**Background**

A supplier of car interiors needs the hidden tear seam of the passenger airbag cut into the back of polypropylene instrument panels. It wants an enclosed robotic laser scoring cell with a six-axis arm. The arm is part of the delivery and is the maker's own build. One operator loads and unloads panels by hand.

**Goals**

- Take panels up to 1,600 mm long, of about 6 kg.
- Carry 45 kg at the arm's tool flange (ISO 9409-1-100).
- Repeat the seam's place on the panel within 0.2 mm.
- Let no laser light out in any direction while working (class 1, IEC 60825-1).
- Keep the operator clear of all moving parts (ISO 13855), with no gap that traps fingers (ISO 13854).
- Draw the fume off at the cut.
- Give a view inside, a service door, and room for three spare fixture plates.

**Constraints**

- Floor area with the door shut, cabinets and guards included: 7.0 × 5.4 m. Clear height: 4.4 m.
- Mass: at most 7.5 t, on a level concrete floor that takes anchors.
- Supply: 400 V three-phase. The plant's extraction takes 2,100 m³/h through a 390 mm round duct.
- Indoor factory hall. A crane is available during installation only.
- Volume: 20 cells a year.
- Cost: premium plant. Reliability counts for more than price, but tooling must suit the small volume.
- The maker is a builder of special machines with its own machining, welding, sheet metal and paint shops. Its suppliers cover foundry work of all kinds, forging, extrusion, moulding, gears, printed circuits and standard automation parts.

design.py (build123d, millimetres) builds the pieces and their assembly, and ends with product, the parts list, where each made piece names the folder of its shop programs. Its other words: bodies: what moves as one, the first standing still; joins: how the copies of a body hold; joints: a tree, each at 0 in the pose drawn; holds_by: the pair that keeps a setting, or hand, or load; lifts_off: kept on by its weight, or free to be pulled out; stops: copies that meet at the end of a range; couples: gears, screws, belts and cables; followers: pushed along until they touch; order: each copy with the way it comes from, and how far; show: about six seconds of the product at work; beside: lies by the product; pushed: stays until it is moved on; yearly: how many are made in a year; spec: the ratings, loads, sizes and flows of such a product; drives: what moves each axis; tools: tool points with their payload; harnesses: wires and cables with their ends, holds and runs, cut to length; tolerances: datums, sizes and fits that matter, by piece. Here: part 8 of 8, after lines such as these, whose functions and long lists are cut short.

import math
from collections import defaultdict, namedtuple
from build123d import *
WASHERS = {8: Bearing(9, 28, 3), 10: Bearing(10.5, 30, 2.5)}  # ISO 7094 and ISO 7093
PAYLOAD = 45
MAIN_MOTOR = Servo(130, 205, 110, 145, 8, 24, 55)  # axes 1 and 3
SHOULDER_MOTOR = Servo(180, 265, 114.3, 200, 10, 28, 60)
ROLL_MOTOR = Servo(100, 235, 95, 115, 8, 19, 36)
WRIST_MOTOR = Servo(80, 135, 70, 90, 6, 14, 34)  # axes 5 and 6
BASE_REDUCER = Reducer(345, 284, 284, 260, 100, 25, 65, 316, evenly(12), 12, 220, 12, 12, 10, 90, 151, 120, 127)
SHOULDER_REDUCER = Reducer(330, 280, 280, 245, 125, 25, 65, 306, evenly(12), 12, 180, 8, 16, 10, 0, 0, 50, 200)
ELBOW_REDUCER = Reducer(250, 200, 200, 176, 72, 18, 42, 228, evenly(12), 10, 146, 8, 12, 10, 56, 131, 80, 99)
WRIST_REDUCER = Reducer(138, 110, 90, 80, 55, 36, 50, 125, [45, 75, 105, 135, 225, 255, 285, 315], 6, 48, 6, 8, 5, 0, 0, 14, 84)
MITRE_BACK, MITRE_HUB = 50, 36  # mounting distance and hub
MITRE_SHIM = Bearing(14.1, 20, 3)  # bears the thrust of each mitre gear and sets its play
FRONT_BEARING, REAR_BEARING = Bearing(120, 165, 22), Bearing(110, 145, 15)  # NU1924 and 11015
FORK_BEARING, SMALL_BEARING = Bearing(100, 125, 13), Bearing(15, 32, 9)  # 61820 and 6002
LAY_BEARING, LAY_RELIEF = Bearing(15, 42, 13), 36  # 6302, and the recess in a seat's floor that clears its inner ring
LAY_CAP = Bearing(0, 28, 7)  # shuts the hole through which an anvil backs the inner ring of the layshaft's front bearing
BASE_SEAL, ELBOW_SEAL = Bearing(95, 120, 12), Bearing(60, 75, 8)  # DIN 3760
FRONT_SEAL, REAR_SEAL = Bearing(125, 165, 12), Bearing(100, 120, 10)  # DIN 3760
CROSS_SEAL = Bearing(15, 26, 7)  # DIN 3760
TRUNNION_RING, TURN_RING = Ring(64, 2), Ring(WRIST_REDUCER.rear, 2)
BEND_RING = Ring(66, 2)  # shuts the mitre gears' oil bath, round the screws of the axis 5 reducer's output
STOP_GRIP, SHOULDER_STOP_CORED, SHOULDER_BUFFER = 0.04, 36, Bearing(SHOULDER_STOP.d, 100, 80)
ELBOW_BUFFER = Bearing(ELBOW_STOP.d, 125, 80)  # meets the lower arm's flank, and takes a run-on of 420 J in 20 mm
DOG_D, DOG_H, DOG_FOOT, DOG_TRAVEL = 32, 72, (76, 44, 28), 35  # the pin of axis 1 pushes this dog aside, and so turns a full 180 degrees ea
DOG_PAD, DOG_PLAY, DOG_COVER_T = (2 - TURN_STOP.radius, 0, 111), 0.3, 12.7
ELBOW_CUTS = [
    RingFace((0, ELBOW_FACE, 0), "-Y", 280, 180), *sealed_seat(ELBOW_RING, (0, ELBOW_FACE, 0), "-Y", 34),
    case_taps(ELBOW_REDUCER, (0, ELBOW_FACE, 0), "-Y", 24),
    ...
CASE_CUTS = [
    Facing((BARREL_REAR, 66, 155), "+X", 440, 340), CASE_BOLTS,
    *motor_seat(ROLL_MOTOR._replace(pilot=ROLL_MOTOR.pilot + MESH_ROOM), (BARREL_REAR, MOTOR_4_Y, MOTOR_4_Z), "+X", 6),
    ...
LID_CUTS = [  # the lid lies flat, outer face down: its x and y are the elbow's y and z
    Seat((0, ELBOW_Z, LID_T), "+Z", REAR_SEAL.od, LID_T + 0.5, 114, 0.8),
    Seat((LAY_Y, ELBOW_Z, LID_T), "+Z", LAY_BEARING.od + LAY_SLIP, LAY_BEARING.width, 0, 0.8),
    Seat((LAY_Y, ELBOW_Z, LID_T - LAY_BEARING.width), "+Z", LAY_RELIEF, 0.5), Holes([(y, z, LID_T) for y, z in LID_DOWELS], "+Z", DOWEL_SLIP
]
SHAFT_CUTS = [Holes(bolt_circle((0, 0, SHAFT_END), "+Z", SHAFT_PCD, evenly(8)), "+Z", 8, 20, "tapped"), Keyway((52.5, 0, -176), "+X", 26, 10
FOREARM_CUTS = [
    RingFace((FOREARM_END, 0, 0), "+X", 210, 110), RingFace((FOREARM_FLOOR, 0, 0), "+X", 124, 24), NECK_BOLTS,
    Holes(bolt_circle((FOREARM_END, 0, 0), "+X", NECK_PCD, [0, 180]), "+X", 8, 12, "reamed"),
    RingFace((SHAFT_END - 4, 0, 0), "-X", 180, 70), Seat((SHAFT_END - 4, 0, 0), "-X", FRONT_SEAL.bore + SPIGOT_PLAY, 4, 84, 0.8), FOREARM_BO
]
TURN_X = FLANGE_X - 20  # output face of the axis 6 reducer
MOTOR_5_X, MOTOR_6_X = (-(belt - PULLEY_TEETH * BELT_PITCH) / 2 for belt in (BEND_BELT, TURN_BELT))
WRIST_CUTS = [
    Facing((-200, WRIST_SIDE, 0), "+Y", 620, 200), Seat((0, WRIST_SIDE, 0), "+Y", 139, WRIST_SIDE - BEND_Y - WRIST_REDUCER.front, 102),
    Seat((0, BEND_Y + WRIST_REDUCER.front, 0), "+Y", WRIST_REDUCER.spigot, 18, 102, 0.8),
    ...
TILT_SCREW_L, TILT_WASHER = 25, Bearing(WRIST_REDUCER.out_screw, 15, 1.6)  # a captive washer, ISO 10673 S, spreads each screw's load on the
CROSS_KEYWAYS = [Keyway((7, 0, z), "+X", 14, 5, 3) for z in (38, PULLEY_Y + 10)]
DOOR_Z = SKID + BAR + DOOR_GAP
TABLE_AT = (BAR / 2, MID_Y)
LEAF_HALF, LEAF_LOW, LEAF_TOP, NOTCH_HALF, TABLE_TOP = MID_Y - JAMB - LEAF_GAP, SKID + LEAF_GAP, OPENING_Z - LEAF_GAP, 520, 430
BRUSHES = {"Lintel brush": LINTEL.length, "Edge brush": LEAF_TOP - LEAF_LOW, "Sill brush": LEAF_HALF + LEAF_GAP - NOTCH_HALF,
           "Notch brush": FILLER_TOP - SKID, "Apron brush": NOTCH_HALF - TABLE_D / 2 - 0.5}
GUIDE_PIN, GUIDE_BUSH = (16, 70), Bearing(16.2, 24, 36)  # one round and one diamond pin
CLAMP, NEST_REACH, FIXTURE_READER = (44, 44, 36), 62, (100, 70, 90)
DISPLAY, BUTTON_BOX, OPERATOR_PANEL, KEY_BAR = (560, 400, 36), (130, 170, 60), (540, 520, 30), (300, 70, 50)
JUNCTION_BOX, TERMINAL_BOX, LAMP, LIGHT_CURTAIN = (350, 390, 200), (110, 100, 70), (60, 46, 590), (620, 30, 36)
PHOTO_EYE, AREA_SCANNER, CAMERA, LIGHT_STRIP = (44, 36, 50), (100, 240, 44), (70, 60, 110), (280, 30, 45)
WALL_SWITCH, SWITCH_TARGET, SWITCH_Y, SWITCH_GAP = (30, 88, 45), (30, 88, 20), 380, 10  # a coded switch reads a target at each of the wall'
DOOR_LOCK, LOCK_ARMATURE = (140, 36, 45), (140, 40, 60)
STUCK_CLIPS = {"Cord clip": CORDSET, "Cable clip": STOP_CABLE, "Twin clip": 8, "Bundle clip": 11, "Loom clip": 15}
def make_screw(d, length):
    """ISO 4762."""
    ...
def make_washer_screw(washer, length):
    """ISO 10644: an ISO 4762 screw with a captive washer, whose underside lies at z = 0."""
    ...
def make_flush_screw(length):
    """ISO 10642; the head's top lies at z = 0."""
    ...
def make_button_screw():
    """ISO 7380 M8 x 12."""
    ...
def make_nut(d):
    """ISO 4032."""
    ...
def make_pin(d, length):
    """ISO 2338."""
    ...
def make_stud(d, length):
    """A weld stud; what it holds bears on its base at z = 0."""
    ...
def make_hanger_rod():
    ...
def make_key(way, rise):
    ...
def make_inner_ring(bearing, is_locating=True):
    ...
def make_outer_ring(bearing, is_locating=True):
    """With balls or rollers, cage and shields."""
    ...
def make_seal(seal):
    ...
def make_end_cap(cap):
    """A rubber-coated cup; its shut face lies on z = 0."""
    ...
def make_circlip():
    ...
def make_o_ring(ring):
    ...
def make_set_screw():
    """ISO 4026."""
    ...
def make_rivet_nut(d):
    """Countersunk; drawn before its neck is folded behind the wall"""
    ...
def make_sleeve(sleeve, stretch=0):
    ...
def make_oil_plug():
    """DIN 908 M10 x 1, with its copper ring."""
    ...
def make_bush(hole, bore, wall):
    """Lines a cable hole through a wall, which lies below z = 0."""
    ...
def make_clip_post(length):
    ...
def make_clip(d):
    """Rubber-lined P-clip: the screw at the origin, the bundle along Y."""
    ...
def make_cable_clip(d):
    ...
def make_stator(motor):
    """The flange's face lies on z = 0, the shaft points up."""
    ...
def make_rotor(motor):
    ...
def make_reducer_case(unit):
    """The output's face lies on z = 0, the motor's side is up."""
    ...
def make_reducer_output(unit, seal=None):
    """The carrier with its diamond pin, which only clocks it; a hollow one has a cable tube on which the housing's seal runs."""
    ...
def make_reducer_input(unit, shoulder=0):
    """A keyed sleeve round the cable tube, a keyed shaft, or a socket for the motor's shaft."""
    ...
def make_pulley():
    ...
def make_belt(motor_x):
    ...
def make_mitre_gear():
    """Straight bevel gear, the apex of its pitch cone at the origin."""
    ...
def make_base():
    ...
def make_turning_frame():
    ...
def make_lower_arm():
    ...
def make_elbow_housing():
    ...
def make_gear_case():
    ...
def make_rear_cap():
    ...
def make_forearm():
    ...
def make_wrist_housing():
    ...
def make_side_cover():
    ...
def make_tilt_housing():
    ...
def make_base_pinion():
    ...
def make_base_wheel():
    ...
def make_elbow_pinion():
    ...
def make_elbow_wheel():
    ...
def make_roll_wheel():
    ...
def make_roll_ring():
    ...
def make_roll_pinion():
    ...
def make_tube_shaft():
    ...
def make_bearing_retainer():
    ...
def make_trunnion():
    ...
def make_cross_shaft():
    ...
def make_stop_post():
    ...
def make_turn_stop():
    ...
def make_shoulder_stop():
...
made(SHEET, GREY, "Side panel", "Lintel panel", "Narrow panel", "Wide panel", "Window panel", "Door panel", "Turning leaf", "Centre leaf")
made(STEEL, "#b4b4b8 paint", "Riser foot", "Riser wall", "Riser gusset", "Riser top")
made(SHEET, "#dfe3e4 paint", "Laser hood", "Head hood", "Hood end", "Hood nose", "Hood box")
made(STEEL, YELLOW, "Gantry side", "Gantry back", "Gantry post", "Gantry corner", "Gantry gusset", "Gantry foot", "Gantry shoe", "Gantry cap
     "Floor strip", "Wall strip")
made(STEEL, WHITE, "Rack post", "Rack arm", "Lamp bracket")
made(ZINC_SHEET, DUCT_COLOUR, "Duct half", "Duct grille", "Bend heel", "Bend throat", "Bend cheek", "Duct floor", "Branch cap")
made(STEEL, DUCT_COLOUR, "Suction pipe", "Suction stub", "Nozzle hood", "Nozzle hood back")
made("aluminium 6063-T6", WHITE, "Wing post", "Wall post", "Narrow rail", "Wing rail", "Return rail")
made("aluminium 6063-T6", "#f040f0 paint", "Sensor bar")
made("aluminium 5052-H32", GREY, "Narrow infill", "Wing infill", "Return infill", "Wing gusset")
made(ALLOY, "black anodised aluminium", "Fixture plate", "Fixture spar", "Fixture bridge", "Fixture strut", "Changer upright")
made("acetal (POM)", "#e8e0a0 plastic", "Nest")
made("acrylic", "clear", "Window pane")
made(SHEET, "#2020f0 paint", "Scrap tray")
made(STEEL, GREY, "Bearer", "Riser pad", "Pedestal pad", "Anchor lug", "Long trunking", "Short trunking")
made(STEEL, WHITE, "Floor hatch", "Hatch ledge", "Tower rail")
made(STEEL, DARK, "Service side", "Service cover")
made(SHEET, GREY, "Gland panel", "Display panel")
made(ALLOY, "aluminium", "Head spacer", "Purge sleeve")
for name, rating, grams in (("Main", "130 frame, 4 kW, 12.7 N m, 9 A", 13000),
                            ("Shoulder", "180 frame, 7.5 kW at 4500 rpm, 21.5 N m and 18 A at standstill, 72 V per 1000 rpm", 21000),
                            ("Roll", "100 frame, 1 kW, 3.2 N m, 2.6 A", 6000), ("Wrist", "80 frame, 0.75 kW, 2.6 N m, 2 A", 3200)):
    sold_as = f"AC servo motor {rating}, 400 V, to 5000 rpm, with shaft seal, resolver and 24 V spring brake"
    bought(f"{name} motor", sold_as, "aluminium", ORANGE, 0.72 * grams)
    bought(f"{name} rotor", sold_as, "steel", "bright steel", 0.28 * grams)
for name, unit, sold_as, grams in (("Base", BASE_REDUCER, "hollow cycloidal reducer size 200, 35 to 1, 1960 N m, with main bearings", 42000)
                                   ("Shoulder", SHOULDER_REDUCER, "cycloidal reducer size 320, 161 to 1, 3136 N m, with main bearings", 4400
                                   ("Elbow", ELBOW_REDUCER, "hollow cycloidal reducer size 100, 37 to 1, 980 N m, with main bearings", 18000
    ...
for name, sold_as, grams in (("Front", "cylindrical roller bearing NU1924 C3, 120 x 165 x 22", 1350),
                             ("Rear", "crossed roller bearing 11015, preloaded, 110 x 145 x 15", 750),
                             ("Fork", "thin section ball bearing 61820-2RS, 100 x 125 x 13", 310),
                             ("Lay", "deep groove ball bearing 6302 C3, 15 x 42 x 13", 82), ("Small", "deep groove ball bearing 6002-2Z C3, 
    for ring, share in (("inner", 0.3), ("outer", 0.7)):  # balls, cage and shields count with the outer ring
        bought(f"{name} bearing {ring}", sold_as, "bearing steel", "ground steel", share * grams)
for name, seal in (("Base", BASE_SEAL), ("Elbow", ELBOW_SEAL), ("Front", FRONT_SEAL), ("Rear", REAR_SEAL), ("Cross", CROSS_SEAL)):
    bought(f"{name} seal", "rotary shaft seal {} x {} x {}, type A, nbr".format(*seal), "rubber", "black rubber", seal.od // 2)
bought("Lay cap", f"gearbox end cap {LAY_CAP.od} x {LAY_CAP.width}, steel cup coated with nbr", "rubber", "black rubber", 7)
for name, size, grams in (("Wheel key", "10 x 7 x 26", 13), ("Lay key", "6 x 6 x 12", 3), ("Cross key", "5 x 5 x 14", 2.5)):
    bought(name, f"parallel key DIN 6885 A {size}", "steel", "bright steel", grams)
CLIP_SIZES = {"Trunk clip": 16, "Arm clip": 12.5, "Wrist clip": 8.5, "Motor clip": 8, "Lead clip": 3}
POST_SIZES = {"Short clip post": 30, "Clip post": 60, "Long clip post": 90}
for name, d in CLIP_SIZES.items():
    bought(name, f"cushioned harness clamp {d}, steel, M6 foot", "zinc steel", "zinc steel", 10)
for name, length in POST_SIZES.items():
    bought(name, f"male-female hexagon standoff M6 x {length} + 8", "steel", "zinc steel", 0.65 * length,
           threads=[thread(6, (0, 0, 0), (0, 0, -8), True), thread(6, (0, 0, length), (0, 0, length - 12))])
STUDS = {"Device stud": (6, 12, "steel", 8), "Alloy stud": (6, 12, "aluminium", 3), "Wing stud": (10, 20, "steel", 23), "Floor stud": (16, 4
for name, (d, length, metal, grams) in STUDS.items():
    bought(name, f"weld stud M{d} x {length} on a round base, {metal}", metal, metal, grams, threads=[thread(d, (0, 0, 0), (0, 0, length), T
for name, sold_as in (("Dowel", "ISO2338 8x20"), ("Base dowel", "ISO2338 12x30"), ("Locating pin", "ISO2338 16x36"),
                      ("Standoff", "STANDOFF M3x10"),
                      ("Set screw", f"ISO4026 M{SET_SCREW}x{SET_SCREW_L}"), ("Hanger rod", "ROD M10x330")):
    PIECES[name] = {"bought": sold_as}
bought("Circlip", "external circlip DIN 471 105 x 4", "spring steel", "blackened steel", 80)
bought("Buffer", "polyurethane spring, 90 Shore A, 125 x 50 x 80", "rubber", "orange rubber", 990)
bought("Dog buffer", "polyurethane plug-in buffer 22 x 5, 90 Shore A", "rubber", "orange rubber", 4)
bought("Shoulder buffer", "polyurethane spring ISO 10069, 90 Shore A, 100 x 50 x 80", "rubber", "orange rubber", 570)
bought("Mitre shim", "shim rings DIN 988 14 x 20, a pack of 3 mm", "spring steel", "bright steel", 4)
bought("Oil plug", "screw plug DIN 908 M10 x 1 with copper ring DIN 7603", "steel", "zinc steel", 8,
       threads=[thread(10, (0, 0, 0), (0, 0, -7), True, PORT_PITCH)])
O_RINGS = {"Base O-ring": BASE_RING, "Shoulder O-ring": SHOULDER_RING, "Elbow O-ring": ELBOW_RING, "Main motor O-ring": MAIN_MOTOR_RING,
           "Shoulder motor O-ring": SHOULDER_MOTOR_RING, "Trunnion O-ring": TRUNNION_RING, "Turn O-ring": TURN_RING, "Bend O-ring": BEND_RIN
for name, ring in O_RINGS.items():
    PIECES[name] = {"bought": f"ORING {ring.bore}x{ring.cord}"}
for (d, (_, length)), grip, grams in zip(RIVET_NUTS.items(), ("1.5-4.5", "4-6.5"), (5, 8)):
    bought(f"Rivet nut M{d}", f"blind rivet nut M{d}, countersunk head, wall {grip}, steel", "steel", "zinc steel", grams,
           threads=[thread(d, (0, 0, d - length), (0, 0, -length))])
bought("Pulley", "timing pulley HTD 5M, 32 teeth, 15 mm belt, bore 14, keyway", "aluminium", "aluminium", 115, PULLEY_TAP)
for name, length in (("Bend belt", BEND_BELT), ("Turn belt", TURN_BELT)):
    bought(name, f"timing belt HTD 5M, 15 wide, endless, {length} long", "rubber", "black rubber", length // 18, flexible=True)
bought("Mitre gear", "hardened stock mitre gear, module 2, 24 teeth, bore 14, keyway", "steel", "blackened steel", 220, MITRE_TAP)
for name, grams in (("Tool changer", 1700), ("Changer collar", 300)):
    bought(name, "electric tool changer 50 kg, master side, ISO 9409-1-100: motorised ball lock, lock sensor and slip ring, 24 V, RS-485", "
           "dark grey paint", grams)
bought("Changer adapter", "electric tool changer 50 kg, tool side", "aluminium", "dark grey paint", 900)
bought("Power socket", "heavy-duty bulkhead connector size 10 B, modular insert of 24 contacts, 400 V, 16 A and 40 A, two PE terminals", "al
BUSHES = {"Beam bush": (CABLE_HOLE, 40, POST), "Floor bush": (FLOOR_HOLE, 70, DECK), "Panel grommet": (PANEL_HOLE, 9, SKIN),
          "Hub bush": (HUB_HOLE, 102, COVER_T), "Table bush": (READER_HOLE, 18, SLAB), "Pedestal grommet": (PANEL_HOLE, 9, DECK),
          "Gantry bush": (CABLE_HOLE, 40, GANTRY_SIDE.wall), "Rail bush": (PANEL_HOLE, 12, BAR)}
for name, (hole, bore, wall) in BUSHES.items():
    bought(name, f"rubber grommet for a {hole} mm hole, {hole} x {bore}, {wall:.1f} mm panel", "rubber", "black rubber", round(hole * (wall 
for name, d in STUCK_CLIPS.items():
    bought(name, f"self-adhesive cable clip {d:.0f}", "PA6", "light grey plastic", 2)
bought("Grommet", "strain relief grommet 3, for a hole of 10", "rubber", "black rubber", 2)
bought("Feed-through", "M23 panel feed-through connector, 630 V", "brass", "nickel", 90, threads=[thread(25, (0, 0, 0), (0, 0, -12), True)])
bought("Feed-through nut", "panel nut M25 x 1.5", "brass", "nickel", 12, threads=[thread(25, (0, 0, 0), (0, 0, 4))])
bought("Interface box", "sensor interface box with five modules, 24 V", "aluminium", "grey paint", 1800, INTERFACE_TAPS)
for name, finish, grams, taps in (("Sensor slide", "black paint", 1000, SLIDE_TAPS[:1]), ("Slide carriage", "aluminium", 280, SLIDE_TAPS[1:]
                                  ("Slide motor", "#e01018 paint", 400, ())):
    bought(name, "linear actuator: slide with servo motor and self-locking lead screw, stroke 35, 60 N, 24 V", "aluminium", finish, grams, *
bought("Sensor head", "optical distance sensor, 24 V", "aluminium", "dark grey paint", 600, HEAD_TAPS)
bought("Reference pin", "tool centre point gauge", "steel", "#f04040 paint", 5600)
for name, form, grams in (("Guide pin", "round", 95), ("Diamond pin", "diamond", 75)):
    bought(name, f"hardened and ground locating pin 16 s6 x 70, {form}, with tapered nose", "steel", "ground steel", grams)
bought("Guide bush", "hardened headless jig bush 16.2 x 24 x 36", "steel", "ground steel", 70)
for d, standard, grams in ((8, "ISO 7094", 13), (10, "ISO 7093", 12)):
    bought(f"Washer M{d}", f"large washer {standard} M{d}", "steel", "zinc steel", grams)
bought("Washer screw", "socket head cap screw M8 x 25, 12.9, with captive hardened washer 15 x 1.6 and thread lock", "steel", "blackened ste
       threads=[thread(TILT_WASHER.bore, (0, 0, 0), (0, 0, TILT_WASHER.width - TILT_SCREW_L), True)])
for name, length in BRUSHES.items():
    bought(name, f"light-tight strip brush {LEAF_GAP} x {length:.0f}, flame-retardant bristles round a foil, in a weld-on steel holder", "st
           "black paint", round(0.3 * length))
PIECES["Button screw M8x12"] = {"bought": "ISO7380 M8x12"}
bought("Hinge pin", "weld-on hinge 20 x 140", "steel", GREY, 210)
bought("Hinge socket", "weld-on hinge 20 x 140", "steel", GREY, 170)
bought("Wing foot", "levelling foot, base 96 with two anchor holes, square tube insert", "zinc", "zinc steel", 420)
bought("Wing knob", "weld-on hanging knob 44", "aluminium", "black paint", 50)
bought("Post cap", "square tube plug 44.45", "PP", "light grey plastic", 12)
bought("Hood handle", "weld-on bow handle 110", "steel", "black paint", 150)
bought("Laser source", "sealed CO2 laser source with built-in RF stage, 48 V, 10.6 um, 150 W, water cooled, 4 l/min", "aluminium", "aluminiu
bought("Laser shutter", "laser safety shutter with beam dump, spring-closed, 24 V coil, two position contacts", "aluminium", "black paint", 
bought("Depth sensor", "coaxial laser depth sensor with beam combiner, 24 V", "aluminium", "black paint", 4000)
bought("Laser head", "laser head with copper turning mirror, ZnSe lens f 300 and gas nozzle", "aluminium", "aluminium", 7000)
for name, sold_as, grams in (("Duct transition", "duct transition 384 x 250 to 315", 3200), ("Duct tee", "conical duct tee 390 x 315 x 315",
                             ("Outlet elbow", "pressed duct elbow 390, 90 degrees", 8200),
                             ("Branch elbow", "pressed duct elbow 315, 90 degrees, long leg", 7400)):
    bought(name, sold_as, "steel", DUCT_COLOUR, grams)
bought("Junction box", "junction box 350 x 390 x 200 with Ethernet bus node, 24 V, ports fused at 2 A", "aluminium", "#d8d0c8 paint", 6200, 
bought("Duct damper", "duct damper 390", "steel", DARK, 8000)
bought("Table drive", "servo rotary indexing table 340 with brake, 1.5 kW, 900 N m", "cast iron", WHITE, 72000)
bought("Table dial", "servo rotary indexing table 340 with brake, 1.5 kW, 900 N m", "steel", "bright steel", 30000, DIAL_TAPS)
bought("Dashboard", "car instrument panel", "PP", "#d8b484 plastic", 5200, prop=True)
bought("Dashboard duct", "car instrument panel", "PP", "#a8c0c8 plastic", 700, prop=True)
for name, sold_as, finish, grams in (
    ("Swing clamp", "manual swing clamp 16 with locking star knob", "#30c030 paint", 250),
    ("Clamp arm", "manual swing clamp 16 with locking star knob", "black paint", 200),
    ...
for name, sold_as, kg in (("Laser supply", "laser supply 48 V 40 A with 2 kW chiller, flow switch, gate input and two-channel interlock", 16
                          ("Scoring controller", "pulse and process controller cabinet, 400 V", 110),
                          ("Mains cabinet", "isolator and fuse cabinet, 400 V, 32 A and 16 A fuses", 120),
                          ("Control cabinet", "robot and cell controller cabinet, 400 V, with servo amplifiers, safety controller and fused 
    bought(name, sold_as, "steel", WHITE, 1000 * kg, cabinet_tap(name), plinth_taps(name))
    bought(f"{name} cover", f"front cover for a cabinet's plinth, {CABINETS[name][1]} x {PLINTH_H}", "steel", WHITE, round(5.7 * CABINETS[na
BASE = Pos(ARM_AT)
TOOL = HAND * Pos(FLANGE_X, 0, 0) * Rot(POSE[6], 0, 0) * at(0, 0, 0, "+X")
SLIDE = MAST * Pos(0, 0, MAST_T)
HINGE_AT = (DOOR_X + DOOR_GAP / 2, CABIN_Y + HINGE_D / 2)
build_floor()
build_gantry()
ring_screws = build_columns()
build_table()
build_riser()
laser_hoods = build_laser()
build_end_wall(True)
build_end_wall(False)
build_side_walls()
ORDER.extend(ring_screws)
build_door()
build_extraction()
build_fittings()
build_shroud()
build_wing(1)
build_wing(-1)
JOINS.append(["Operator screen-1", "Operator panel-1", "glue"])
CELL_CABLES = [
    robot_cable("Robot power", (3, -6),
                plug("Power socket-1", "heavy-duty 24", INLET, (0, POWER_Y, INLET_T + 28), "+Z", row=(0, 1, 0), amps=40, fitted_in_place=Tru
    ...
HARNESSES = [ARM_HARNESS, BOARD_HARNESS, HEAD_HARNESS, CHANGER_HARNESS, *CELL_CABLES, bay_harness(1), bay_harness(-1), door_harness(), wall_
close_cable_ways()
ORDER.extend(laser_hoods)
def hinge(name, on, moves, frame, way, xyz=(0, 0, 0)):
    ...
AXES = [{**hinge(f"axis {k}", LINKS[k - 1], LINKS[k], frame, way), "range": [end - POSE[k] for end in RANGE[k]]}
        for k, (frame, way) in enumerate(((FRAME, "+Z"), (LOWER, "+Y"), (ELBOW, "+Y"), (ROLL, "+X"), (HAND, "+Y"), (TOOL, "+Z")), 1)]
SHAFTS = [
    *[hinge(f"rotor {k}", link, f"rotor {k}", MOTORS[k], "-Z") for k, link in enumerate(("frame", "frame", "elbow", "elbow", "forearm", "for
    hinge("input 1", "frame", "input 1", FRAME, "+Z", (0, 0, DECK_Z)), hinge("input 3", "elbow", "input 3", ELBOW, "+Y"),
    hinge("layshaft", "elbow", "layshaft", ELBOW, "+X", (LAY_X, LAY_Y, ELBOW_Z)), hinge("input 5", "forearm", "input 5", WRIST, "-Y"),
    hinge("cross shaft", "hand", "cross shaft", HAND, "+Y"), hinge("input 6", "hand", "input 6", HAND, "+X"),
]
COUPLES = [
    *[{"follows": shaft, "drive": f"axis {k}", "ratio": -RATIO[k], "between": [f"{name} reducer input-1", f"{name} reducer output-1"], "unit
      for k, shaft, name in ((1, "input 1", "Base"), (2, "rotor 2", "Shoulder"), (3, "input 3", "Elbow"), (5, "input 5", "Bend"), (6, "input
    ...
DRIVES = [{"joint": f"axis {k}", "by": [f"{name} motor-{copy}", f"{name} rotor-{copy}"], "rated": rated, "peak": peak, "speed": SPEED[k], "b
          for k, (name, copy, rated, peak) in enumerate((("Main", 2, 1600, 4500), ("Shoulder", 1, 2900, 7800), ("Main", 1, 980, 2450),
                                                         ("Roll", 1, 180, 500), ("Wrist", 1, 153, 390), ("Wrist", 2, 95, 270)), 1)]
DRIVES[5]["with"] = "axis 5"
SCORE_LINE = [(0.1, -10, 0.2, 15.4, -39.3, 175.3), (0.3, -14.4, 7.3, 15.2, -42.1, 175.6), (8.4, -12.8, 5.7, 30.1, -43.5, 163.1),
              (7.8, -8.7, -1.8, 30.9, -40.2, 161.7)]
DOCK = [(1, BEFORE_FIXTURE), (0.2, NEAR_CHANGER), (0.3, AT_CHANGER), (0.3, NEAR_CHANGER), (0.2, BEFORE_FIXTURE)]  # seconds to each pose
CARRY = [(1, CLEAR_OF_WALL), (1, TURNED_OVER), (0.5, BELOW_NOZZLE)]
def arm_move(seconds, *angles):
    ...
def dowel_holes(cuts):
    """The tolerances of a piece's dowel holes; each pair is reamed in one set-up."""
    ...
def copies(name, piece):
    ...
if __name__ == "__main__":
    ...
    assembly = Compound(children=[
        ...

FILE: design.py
        *copies("Lay bearing outer", make_outer_ring(LAY_BEARING)),  # Lay bearing outer
        *copies("Lay bearing inner", make_inner_ring(LAY_BEARING)),  # Lay bearing inner
        *copies("Lay cap", make_end_cap(LAY_CAP)),  # Lay cap
        *copies("Roll motor", make_stator(ROLL_MOTOR)),  # Roll motor
        *copies("Roll rotor", make_rotor(ROLL_MOTOR)),  # Roll rotor
        *copies("Roll pinion", make_roll_pinion()),  # Roll pinion
        *copies("Set screw", make_set_screw()),  # Set screw
        *copies("Main motor", make_stator(MAIN_MOTOR)),  # Main motor
        *copies("Main rotor", make_rotor(MAIN_MOTOR)),  # Main rotor
        *copies("Elbow pinion", make_elbow_pinion()),  # Elbow pinion
        *copies("Elbow reducer case", make_reducer_case(ELBOW_REDUCER)),  # Elbow reducer case
        *copies("Elbow reducer output", make_reducer_output(ELBOW_REDUCER, ELBOW_SEAL)),  # Elbow reducer output
        *copies("Elbow reducer input", make_reducer_input(ELBOW_REDUCER)),  # Elbow reducer input
        *copies("Elbow wheel", make_elbow_wheel()),  # Elbow wheel
        *copies("Turn reducer case", make_reducer_case(WRIST_REDUCER)),  # Turn reducer case
        *copies("Turn reducer output", make_reducer_output(WRIST_REDUCER)),  # Turn reducer output
        *copies("Turn reducer input", make_reducer_input(WRIST_REDUCER, TURN_X - MITRE_BACK - MITRE_SHIM.width)),  # Turn reducer input
        *copies("Mitre gear", make_mitre_gear()),  # Mitre gear
        *copies("Mitre shim", make_sleeve(MITRE_SHIM)),  # Mitre shim
        *copies("Cross seal", make_seal(CROSS_SEAL)),  # Cross seal
        *copies("Trunnion O-ring", make_o_ring(TRUNNION_RING)),  # Trunnion O-ring
        *copies("Turn O-ring", make_o_ring(TURN_RING)),  # Turn O-ring
        *copies("Bend O-ring", make_o_ring(BEND_RING)),  # Bend O-ring
        *copies("Trunnion", make_trunnion()),  # Trunnion
        *copies("Cross shaft", make_cross_shaft()),  # Cross shaft
        *copies("Cross key", make_key(CROSS_KEYWAYS[0], 2)),  # Cross key
        *copies("Wrist housing", make_wrist_housing()),  # Wrist housing
        *copies("Tilt housing", make_tilt_housing()),  # Tilt housing
        *copies("Bend reducer case", make_reducer_case(WRIST_REDUCER)),  # Bend reducer case
        *copies("Bend reducer output", make_reducer_output(WRIST_REDUCER)),  # Bend reducer output
        *copies("Bend reducer input", make_reducer_input(WRIST_REDUCER)),  # Bend reducer input
        *copies("Fork bearing outer", make_outer_ring(FORK_BEARING)),  # Fork bearing outer
        *copies("Fork bearing inner", make_inner_ring(FORK_BEARING)),  # Fork bearing inner
        *copies("Tool flange", make_tool_flange()),  # Tool flange
        *copies("Tool changer", make_tool_changer()),  # Tool changer
        *copies("Changer collar", make_changer_collar()),  # Changer collar
        *copies("Wrist motor", make_stator(WRIST_MOTOR)),  # Wrist motor
        *copies("Wrist rotor", make_rotor(WRIST_MOTOR)),  # Wrist rotor
        *copies("Motor plate", make_motor_plate()),  # Motor plate
        *copies("Pulley", make_pulley()),  # Pulley
        *copies("Bend belt", make_belt(MOTOR_5_X)),  # Bend belt
        *copies("Long clip post", make_clip_post(POST_SIZES["Long clip post"])),  # Long clip post
        *copies("Wrist clip", make_clip(CLIP_SIZES["Wrist clip"])),  # Wrist clip
        *copies("Turn belt", make_belt(MOTOR_6_X)),  # Turn belt
        *copies("Elbow housing", make_elbow_housing()),  # Elbow housing
        *copies("Front bearing outer", make_outer_ring(FRONT_BEARING, False)),  # Front bearing outer
        *copies("Front bearing inner", make_inner_ring(FRONT_BEARING, False)),  # Front bearing inner
        *copies("Front seal", make_seal(FRONT_SEAL)),  # Front seal
        *copies("Tube shaft", make_tube_shaft()),  # Tube shaft
        *copies("Dowel", make_pin(8, 20)),  # Dowel
        *copies("Gear case", make_gear_case()),  # Gear case
        *copies("Rear bearing outer", make_outer_ring(REAR_BEARING)),  # Rear bearing outer
        *copies("Rear bearing inner", make_inner_ring(REAR_BEARING)),  # Rear bearing inner
        *copies("Bearing retainer", make_bearing_retainer()),  # Bearing retainer
        *copies("Wheel key", make_key(SHAFT_CUTS[1], 3)),  # Wheel key
        *copies("Roll wheel", make_roll_wheel()),  # Roll wheel
        *copies("Roll ring", make_roll_ring()),  # Roll ring
        *copies("Circlip", make_circlip()),  # Circlip
        *copies("Elbow O-ring", make_o_ring(O_RINGS["Elbow O-ring"])),  # Elbow O-ring
        *copies("Elbow seal", make_seal(ELBOW_SEAL)),  # Elbow seal
        *copies("Main motor O-ring", make_o_ring(O_RINGS["Main motor O-ring"])),  # Main motor O-ring
        *copies("Oil plug", make_oil_plug()),  # Oil plug
        *copies("Stop post", make_stop_post()),  # Stop post
        *copies("Buffer", make_sleeve(ELBOW_BUFFER, 0.5)),  # Buffer
        *copies("Turn stop", make_turn_stop()),  # Turn stop
        *copies("Stop dog", make_stop_dog()),  # Stop dog
        *copies("Crush tube", make_crush_tube()),  # Crush tube
        *copies("Dog buffer", make_dog_buffer()),  # Dog buffer
        *copies("Dog cover", make_dog_cover()),  # Dog cover
        *copies("Shoulder stop", make_shoulder_stop()),  # Shoulder stop
        *copies("Shoulder buffer", make_sleeve(SHOULDER_BUFFER, 0.5)),  # Shoulder buffer
        *copies("Arm clip", make_clip(CLIP_SIZES["Arm clip"])),  # Arm clip
        *copies("Short clip post", make_clip_post(POST_SIZES["Short clip post"])),  # Short clip post
        *copies("Forearm", make_forearm()),  # Forearm
        *copies("Service lid", make_service_lid()),  # Service lid
        *copies("Button cover", make_button_cover()),  # Button cover
        *copies("Standoff", make_standoff()),  # Standoff
        *copies("Brake board", make_brake_board()),  # Brake board
        *copies("Measuring board", make_measuring_board()),  # Measuring board
        *copies("Sensor slide", make_sensor_slide()),  # Sensor slide
        *copies("Slide motor", make_slide_motor()),  # Slide motor
        *copies("Slide carriage", make_slide_carriage()),  # Slide carriage
        *copies("Sensor mast", make_sensor_mast()),  # Sensor mast
        *copies("Sensor arm", make_sensor_arm()),  # Sensor arm
        *copies("Sensor head", make_sensor_head()),  # Sensor head
        *copies("Base reducer case", make_reducer_case(BASE_REDUCER)),  # Base reducer case
        *copies("Base reducer output", make_reducer_output(BASE_REDUCER, BASE_SEAL)),  # Base reducer output
        *copies("Base reducer input", make_reducer_input(BASE_REDUCER)),  # Base reducer input
        *copies("Base wheel", make_base_wheel()),  # Base wheel
        *copies("Base pinion", make_base_pinion()),  # Base pinion
        *copies("Connector plate", make_connector_plate()),  # Connector plate
        *copies("Power socket", make_power_socket()),  # Power socket
        *copies("Feed-through", make_feed_through()),  # Feed-through
        *copies("Feed-through nut", make_feed_through_nut()),  # Feed-through nut
        *copies("Turning frame", make_turning_frame()),  # Turning frame
        *copies("Base seal", make_seal(BASE_SEAL)),  # Base seal
        *copies("Base O-ring", make_o_ring(O_RINGS["Base O-ring"])),  # Base O-ring
        *copies("Base", make_base()),  # Base
        *copies("Shoulder O-ring", make_o_ring(O_RINGS["Shoulder O-ring"])),  # Shoulder O-ring
        *copies("Shoulder reducer case", make_reducer_case(SHOULDER_REDUCER)),  # Shoulder reducer case
        *copies("Shoulder reducer output", make_reducer_output(SHOULDER_REDUCER)),  # Shoulder reducer output
        *copies("Shoulder reducer input", make_reducer_input(SHOULDER_REDUCER)),  # Shoulder reducer input
        *copies("Shoulder motor O-ring", make_o_ring(O_RINGS["Shoulder motor O-ring"])),  # Shoulder motor O-ring
        *copies("Shoulder motor", make_stator(SHOULDER_MOTOR)),  # Shoulder motor
        *copies("Shoulder rotor", make_rotor(SHOULDER_MOTOR)),  # Shoulder rotor
        *copies("Trunk clip", make_clip(CLIP_SIZES["Trunk clip"])),  # Trunk clip
        *copies("Motor clip", make_clip(CLIP_SIZES["Motor clip"])),  # Motor clip
        *copies("Lead clip", make_clip(CLIP_SIZES["Lead clip"])),  # Lead clip
        *copies("Clip post", make_clip_post(POST_SIZES["Clip post"])),  # Clip post
        *copies("Lower arm", make_lower_arm()),  # Lower arm
        *copies("Grommet", make_grommet()),  # Grommet
        *copies("Interface bracket", make_interface_bracket()),  # Interface bracket
        *copies("Interface box", make_interface_box()),  # Interface box
        *copies("Sensor saddle", make_sensor_saddle()),  # Sensor saddle
        *copies("Rear cap", make_rear_cap()),  # Rear cap
        *copies("Hub cover", make_hub_cover()),  # Hub cover
        *copies("Hub bush", make_bush(*BUSHES["Hub bush"])),  # Hub bush
        *copies("Head cover", make_head_cover()),  # Head cover
        *copies("Hand hole cover", make_hand_hole_cover()),  # Hand hole cover
        *copies("Side cover", make_side_cover()),  # Side cover
        *copies("Floor stud", make_stud(*STUDS["Floor stud"][:2])),  # Floor stud
        *copies("Pedestal foot", make_pedestal_foot()),  # Pedestal foot
        *copies("Pedestal side", make_pedestal_side()),  # Pedestal side
        *copies("Service side", make_service_side()),  # Service side
        *copies("Service cover", make_service_cover()),  # Service cover
        *copies("Pedestal end", make_pedestal_end()),  # Pedestal end
        *copies("Pedestal top", make_pedestal_top()),  # Pedestal top
        *copies("Lamp bracket", make_lamp_bracket()),  # Lamp bracket
        *copies("Lamp", make_lamp()),  # Lamp
        *copies("Device stud", make_stud(*STUDS["Device stud"][:2])),  # Device stud
        *copies("Optical plate", make_optical_plate()),  # Optical plate
        *copies("Purge sleeve", make_purge_sleeve()),  # Purge sleeve
        *copies("Head spacer", make_head_spacer()),  # Head spacer
        *copies("Bench rib", make_bench_rib()),  # Bench rib
        *copies("Laser source", make_laser_source()),  # Laser source
        *copies("Laser shutter", make_laser_shutter()),  # Laser shutter
        *copies("Depth sensor", make_depth_sensor()),  # Depth sensor
        *copies("Laser head", make_laser_head()),  # Laser head
        *copies("Laser hood", make_laser_hood()),  # Laser hood
        *copies("Hood end", make_hood_end()),  # Hood end
        *copies("Hood nose", make_hood_nose()),  # Hood nose
        *copies("Hood box", make_hood_box()),  # Hood box
        *copies("Laser lid", make_laser_lid()),  # Laser lid
        *copies("Hood handle", make_hood_handle()),  # Hood handle
        *copies("Head hood", make_head_hood()),  # Head hood
        *copies("Purge fan", make_purge_fan()),  # Purge fan
        *copies("Reference pin", make_reference_pin()),  # Reference pin
        *copies("Gantry foot", make_gantry_foot()),  # Gantry foot
        *copies("Gantry shoe", make_gantry_shoe()),  # Gantry shoe
        *copies("Gantry cap", make_gantry_cap()),  # Gantry cap
        *copies("Gantry post", make_gantry_post()),  # Gantry post
        *copies("Gantry side", make_gantry_side()),  # Gantry side
        *copies("Gantry back", make_gantry_back()),  # Gantry back
        *copies("Gantry corner", make_gantry_corner()),  # Gantry corner
        *copies("Gantry gusset", make_gantry_gusset()),  # Gantry gusset
        *copies("Rack post", make_rack_post()),  # Rack post
        *copies("Rack arm", make_rack_arm()),  # Rack arm
        *copies("Locating pin", make_pin(16, 36)),  # Locating pin
        *copies("Table bed", make_table_bed()),  # Table bed
        *copies("Notch filler", make_notch_filler()),  # Notch filler
        *copies("Table drive", make_table_drive()),  # Table drive
        *copies("Table dial", make_table_dial()),  # Table dial
        *copies("Table plate", make_table_plate()),  # Table plate
        *copies("Leaf bridge", make_leaf_bridge()),  # Leaf bridge
        *copies("Leaf stile", make_leaf_stile()),  # Leaf stile
        *copies("Leaf head", make_leaf_head()),  # Leaf head
        *copies("Leaf sill", make_leaf_sill()),  # Leaf sill
        *copies("Leaf post", make_leaf_post()),  # Leaf post
        *copies("Leaf apron", make_leaf_apron()),  # Leaf apron
        *copies("Leaf gusset", make_leaf_gusset()),  # Leaf gusset
        *copies("Lintel brush", make_brush(BRUSHES["Lintel brush"])),  # Lintel brush
        *copies("Edge brush", make_brush(BRUSHES["Edge brush"])),  # Edge brush
        *copies("Sill brush", make_brush(BRUSHES["Sill brush"])),  # Sill brush
        *copies("Notch brush", make_brush(BRUSHES["Notch brush"])),  # Notch brush
        *copies("Apron brush", make_brush(BRUSHES["Apron brush"])),  # Apron brush
        *copies("Wall switch", device(WALL_SWITCH)),  # Wall switch
        *copies("Switch target", device(SWITCH_TARGET)),  # Switch target
        *copies("Turning leaf", make_turning_leaf()),  # Turning leaf
        *copies("Centre leaf", make_centre_leaf()),  # Centre leaf
        *copies("Outrigger", make_outrigger()),  # Outrigger
        *copies("Fixture rest", make_fixture_rest()),  # Fixture rest
        *copies("Fixture plate", make_fixture_plate()),  # Fixture plate
        *copies("Fixture spar", make_fixture_spar()),  # Fixture spar
        *copies("Fixture bridge", make_fixture_bridge()),  # Fixture bridge
        *copies("Fixture strut", make_fixture_strut()),  # Fixture strut
        *copies("Guide pin", make_guide_pin()),  # Guide pin
        *copies("Diamond pin", make_guide_pin(is_diamond=True)),  # Diamond pin
        *copies("Guide bush", make_sleeve(GUIDE_BUSH)),  # Guide bush
        *copies("Nest", make_nest()),  # Nest
        *copies("Changer upright", make_changer_upright()),  # Changer upright
        *copies("Changer adapter", make_changer_adapter()),  # Changer adapter
        *copies("Dashboard", make_dashboard()),  # Dashboard
        *copies("Dashboard duct", make_dashboard_duct()),  # Dashboard duct
        *copies("Swing clamp", make_swing_clamp()),  # Swing clamp
        *copies("Clamp arm", make_clamp_arm()),  # Clamp arm
        *copies("Fixture reader", device(FIXTURE_READER)),  # Fixture reader
        *copies("Scrap tray", make_scrap_tray()),  # Scrap tray
        *copies("Column", make_column()),  # Column
        *copies("Side ring", make_side_ring()),  # Side ring
        *copies("End ring", make_end_ring()),  # End ring
        *copies("Tie beam", make_tie_beam()),  # Tie beam
        *copies("Column cap", make_column_cap()),  # Column cap
        *copies("End sill", make_end_sill()),  # End sill
        *copies("End rail", make_end_rail()),  # End rail
        *copies("End head", make_end_head()),  # End head
        *copies("Wall stud", make_wall_stud()),  # Wall stud
        *copies("Rivet nut M8", make_rivet_nut(8)),  # Rivet nut M8
        *copies("Narrow panel", make_narrow_panel()),  # Narrow panel
        *copies("Wide panel", make_wide_panel()),  # Wide panel
        *copies("Window panel", make_window_panel()),  # Window panel
        *copies("Doorway rail", make_doorway_rail()),  # Doorway rail
        *copies("Jamb post", make_jamb_post()),  # Jamb post
        *copies("Light strip", device(LIGHT_STRIP)),  # Light strip
        *copies("Side sill", make_side_sill()),  # Side sill
        *copies("Side rail", make_side_rail()),  # Side rail
        *copies("Side head", make_side_head()),  # Side head
        *copies("Tower rail", make_tower_rail()),  # Tower rail
        *copies("Side panel", make_side_panel()),  # Side panel
        *copies("Gland panel", make_gland_panel()),  # Gland panel
        *copies("Display panel", make_display_panel()),  # Display panel
        *copies("Short sill", make_short_sill()),  # Short sill
        *copies("Short rail", make_short_rail()),  # Short rail
        *copies("Lintel", make_lintel()),  # Lintel
        *copies("Lintel stud", make_lintel_stud()),  # Lintel stud
        *copies("Cleat", make_cleat()),  # Cleat
        *copies("Door rebate", make_door_rebate()),  # Door rebate
        *copies("Hinge rebate", make_hinge_rebate()),  # Hinge rebate
        *copies("Door hatch", make_door_hatch()),  # Door hatch
        *copies("Washer M8", make_sleeve(WASHERS[8])),  # Washer M8
        *copies("Washer M10", make_sleeve(WASHERS[10])),  # Washer M10
        *copies("Washer screw", make_washer_screw(TILT_WASHER, TILT_SCREW_L)),  # Washer screw
        *copies("Lintel panel", make_lintel_panel()),  # Lintel panel
        *copies("Duct arm", make_duct_arm()),  # Duct arm
        *copies("Door bar", make_door_bar()),  # Door bar
        *copies("Door stile", make_door_stile()),  # Door stile
        *copies("Door rail", make_door_rail()),  # Door rail
        *copies("Door panel", make_door_panel()),  # Door panel
        *copies("Hinge pin", make_hinge_pin()),  # Hinge pin
        *copies("Hinge socket", make_hinge_socket()),  # Hinge socket
        *copies("Duct rail", make_duct_rail()),  # Duct rail
        *copies("Duct half", make_duct_half()),  # Duct half
        *copies("Duct grille", make_duct_grille()),  # Duct grille
        *copies("Duct flange", make_duct_flange()),  # Duct flange
        *copies("Hanger rod", make_hanger_rod()),  # Hanger rod
        *copies("Hanger bar", make_hanger_bar()),  # Hanger bar
        *copies("Bend cheek", make_bend_cheek()),  # Bend cheek
        *copies("Bend heel", make_bend_heel()),  # Bend heel
        *copies("Bend throat", make_bend_throat()),  # Bend throat
        *copies("Duct tee", make_duct_tee()),  # Duct tee
        *copies("Duct transition", make_duct_transition()),  # Duct transition
        *copies("Branch elbow", make_branch_elbow()),  # Branch elbow
        *copies("Branch cap", make_branch_cap()),  # Branch cap
        *copies("Suction pipe", make_suction_pipe()),  # Suction pipe
        *copies("Suction stub", make_suction_stub()),  # Suction stub
        *copies("Nozzle hood", make_nozzle_hood()),  # Nozzle hood
        *copies("Nozzle hood back", make_nozzle_hood_back()),  # Nozzle hood back
        *copies("Duct floor", make_duct_floor()),  # Duct floor
        *copies("Duct damper", make_duct_damper()),  # Duct damper
        *copies("Outlet elbow", make_outlet_elbow()),  # Outlet elbow
        *copies("Lock armature", device(LOCK_ARMATURE)),  # Lock armature
        *copies("Door lock", device(DOOR_LOCK)),  # Door lock
        *copies("Wall strip", make_wall_strip()),  # Wall strip
        *copies("Window pane", make_window_pane()),  # Window pane
        *copies("Window frame", make_window_frame()),  # Window frame
        *copies("Panel grommet", make_bush(*BUSHES["Panel grommet"])),  # Panel grommet
        *copies("Button box", make_button_box()),  # Button box
        *copies("Stop button", make_stop_button()),  # Stop button
        *copies("Display", device(DISPLAY, 14)),  # Display
        *copies("Camera", make_camera()),  # Camera
        *copies("Junction box", make_junction_box()),  # Junction box
        *copies("Junction lid", make_junction_lid()),  # Junction lid
        *copies("Conduit", make_conduit()),  # Conduit
        *copies("Terminal box", device(TERMINAL_BOX)),  # Terminal box
        *copies("Tower base", make_tower_base()),  # Tower base
        *copies("Green lens", make_tower_lens()),  # Green lens
        *copies("Amber lens", make_tower_lens()),  # Amber lens
        *copies("Red lens", make_tower_lens()),  # Red lens
        *copies("Laser supply", make_cabinet("Laser supply")),  # Laser supply
        *copies("Laser supply cover", make_plinth_cover("Laser supply")),  # Laser supply cover
        *copies("Scoring controller", make_cabinet("Scoring controller")),  # Scoring controller
        *copies("Scoring controller cover", make_plinth_cover("Scoring controller")),  # Scoring controller cover
        *copies("Mains cabinet", make_cabinet("Mains cabinet")),  # Mains cabinet
        *copies("Mains cabinet cover", make_plinth_cover("Mains cabinet")),  # Mains cabinet cover
        *copies("Control cabinet", make_cabinet("Control cabinet")),  # Control cabinet
        *copies("Control cabinet cover", make_plinth_cover("Control cabinet")),  # Control cabinet cover
        *copies("Shroud flange", make_shroud_flange()),  # Shroud flange
        *copies("Cable shroud", make_cable_shroud()),  # Cable shroud
        *copies("Wall post", make_wall_post()),  # Wall post
        *copies("Wing post", make_wing_post()),  # Wing post
        *copies("Narrow rail", make_narrow_rail()),  # Narrow rail
        *copies("Narrow infill", make_narrow_infill()),  # Narrow infill
        *copies("Wing rail", make_wing_rail()),  # Wing rail
        *copies("Wing infill", make_wing_infill()),  # Wing infill
        *copies("Return rail", make_return_rail()),  # Return rail
        *copies("Return infill", make_return_infill()),  # Return infill
        *copies("Wing gusset", make_wing_gusset()),  # Wing gusset
        *copies("Sensor bar", make_sensor_bar()),  # Sensor bar
        *copies("Operator panel", device(OPERATOR_PANEL, 100)),  # Operator panel
        *copies("Operator screen", make_operator_screen()),  # Operator screen
        *copies("Alloy stud", make_stud(*STUDS["Alloy stud"][:2])),  # Alloy stud
        *copies("Key bar", device(KEY_BAR)),  # Key bar
        *copies("Photo eye", device(PHOTO_EYE)),  # Photo eye
        *copies("Light curtain", device(LIGHT_CURTAIN)),  # Light curtain
        *copies("Wing foot", make_wing_foot()),  # Wing foot
        *copies("Post cap", make_post_cap()),  # Post cap
        *copies("Wing knob", make_wing_knob()),  # Wing knob
        *copies("Wing stud", make_stud(*STUDS["Wing stud"][:2])),  # Wing stud
        *copies("Area scanner", make_area_scanner()),  # Area scanner
        *copies("Cable clip", make_cable_clip(STUCK_CLIPS["Cable clip"])),  # Cable clip
        *copies("Bundle clip", make_cable_clip(STUCK_CLIPS["Bundle clip"])),  # Bundle clip
        *copies("Cord clip", make_cable_clip(STUCK_CLIPS["Cord clip"])),  # Cord clip
        *copies("Twin clip", make_cable_clip(STUCK_CLIPS["Twin clip"])),  # Twin clip
        *copies("Loom clip", make_cable_clip(STUCK_CLIPS["Loom clip"])),  # Loom clip
        *copies("Safety module", make_safety_module()),  # Safety module
        *copies("Field module", make_field_module()),  # Field module
        *copies("Screw M3x8", make_screw(3, 8)),  # Screw M3x8
        *copies("Screw M4x10", make_screw(4, 10)),  # Screw M4x10
        *copies("Screw M4x12", make_screw(4, 12)),  # Screw M4x12
        *copies("Screw M5x8", make_screw(5, 8)),  # Screw M5x8
        *copies("Screw M5x10", make_screw(5, 10)),  # Screw M5x10
        *copies("Screw M5x12", make_screw(5, 12)),  # Screw M5x12
        *copies("Screw M5x16", make_screw(5, 16)),  # Screw M5x16
        *copies("Screw M5x30", make_screw(5, 30)),  # Screw M5x30
        *copies("Screw M5x45", make_screw(5, 45)),  # Screw M5x45
        *copies("Screw M5x55", make_screw(5, 55)),  # Screw M5x55
        *copies("Nut M6", make_nut(6)),  # Nut M6
        *copies("Screw M6x10", make_screw(6, 10)),  # Screw M6x10
        *copies("Screw M6x12", make_screw(6, 12)),  # Screw M6x12
        *copies("Screw M6x16", make_screw(6, 16)),  # Screw M6x16
        *copies("Screw M6x20", make_screw(6, 20)),  # Screw M6x20
        *copies("Screw M6x25", make_screw(6, 25)),  # Screw M6x25
        *copies("Screw M6x30", make_screw(6, 30)),  # Screw M6x30
        *copies("Screw M8x20", make_screw(8, 20)),  # Screw M8x20
        *copies("Screw M8x25", make_screw(8, 25)),  # Screw M8x25
        *copies("Button screw M8x12", make_button_screw()),  # Button screw M8x12
        *copies("Flush screw M8x25", make_flush_screw(25)),  # Flush screw M8x25
        *copies("Screw M8x30", make_screw(8, 30)),  # Screw M8x30
        *copies("Screw M8x35", make_screw(8, 35)),  # Screw M8x35
        *copies("Screw M8x90", make_screw(8, 90)),  # Screw M8x90
        *copies("Nut M10", make_nut(10)),  # Nut M10
        *copies("Screw M10x25", make_screw(10, 25)),  # Screw M10x25
        *copies("Screw M10x30", make_screw(10, 30)),  # Screw M10x30
        *copies("Screw M10x45", make_screw(10, 45)),  # Screw M10x45
        *copies("Screw M12x35", make_screw(12, 35)),  # Screw M12x35
        *copies("Screw M12x40", make_screw(12, 40)),  # Screw M12x40
        *copies("Screw M12x60", make_screw(12, 60)),  # Screw M12x60
        *copies("Nut M16", make_nut(16)),  # Nut M16
        *copies("Screw M16x40", make_screw(16, 40)),  # Screw M16x40
        *copies("Screw M16x50", make_screw(16, 50)),  # Screw M16x50
        *copies("Screw M16x55", make_screw(16, 55)),  # Screw M16x55
        *copies("Screw M16x60", make_screw(16, 60)),  # Screw M16x60
    ])

product = {
    "name": "Enclosed robotic laser scoring cell",
    "yearly": 20,
    "pieces": PIECES,
    "bodies": BODIES,
    "joins": JOINS,
    "joints": [
        *AXES, *SHAFTS,
        {**hinge("stop dog", "cell", "dog", BASE, "+Y", DOG_PAD), "type": "slide", "range": [-DOG_TRAVEL, DOG_TRAVEL]},
        {**hinge("sensor slide", "forearm", "carriage", SLIDE, "+X", SLIDE_TAPS[1].spots[0]), "type": "slide", "range": [0, SLIDE_TRAVEL]},
        {**hinge("table", "cell", "table", Pos(*TABLE_AT, TABLE_TOP), "+Z"), "range": [0, 180]},
        *[{**hinge(f"clamp {k}", "table", f"clamp {k}", place, "+Z"), "holds_by": [f"Swing clamp-{k}", f"Clamp arm-{k}"]}
          for k, place in enumerate(PLACES["Swing clamp"], 1)],
        {**hinge("door", "cell", "door", Pos(*HINGE_AT, DOOR_Z), "+Z"), "range": [0, 175], "holds_by": ["Door lock-1", "Lock armature-1"], "lifts_off": True},
    ],
    "stops": [{"joint": "stop dog", "at": end, "between": [f"Dog buffer-{k}", "Base-1"]} for k, end in enumerate((-DOG_TRAVEL, DOG_TRAVEL), 1)],
    "followers": [{"joint": "stop dog", "between": ["Stop dog-1", "Turn stop-1"], "pushed": True}],
    "couples": COUPLES,
    "drives": [*DRIVES, {"joint": "table", "by": ["Table drive-1", "Table dial-1"], "rated": 900, "peak": 1800, "speed": 90, "brake": True},
               {"joint": "sensor slide", "by": ["Sensor slide-1", "Slide carriage-1"], "rated": 60, "peak": 120, "speed": 60, "brake": True}],
    "tools": [{"on": "Tool flange-1", "at": TOOL.position, "payload_kg": PAYLOAD}],
    "tolerances": {"Elbow housing": dowel_holes(ELBOW_CUTS), "Gear case": dowel_holes(CASE_CUTS), "Gear lid": dowel_holes(LID_CUTS),
                   "Forearm": dowel_holes(FOREARM_CUTS), "Wrist housing": dowel_holes(WRIST_CUTS)},
    "harnesses": HARNESSES,
    "order": ORDER,
    "show": [
        {"move": {"table": 180}, "seconds": 2},  # the wall brings the panel in, while the arm stands still
        {"move": {"sensor slide": SLIDE_TRAVEL}, "seconds": 0.6},
        *[arm_move(seconds, *pose) for seconds, pose in DOCK + CARRY],
        *[arm_move(0.5, *corner) for corner in SCORE_LINE],
        *[arm_move(seconds, *pose) for seconds, pose in CARRY[::-1] + DOCK], arm_move(1, 0, 0, 0, 0, 0, 0),
        {"move": {"table": 0}, "seconds": 2},
    ],
    "beside": ["Scrap tray-1", "Scrap tray-2"],
    "spec": {"grams": 6_000_000, "volts": 400},
}
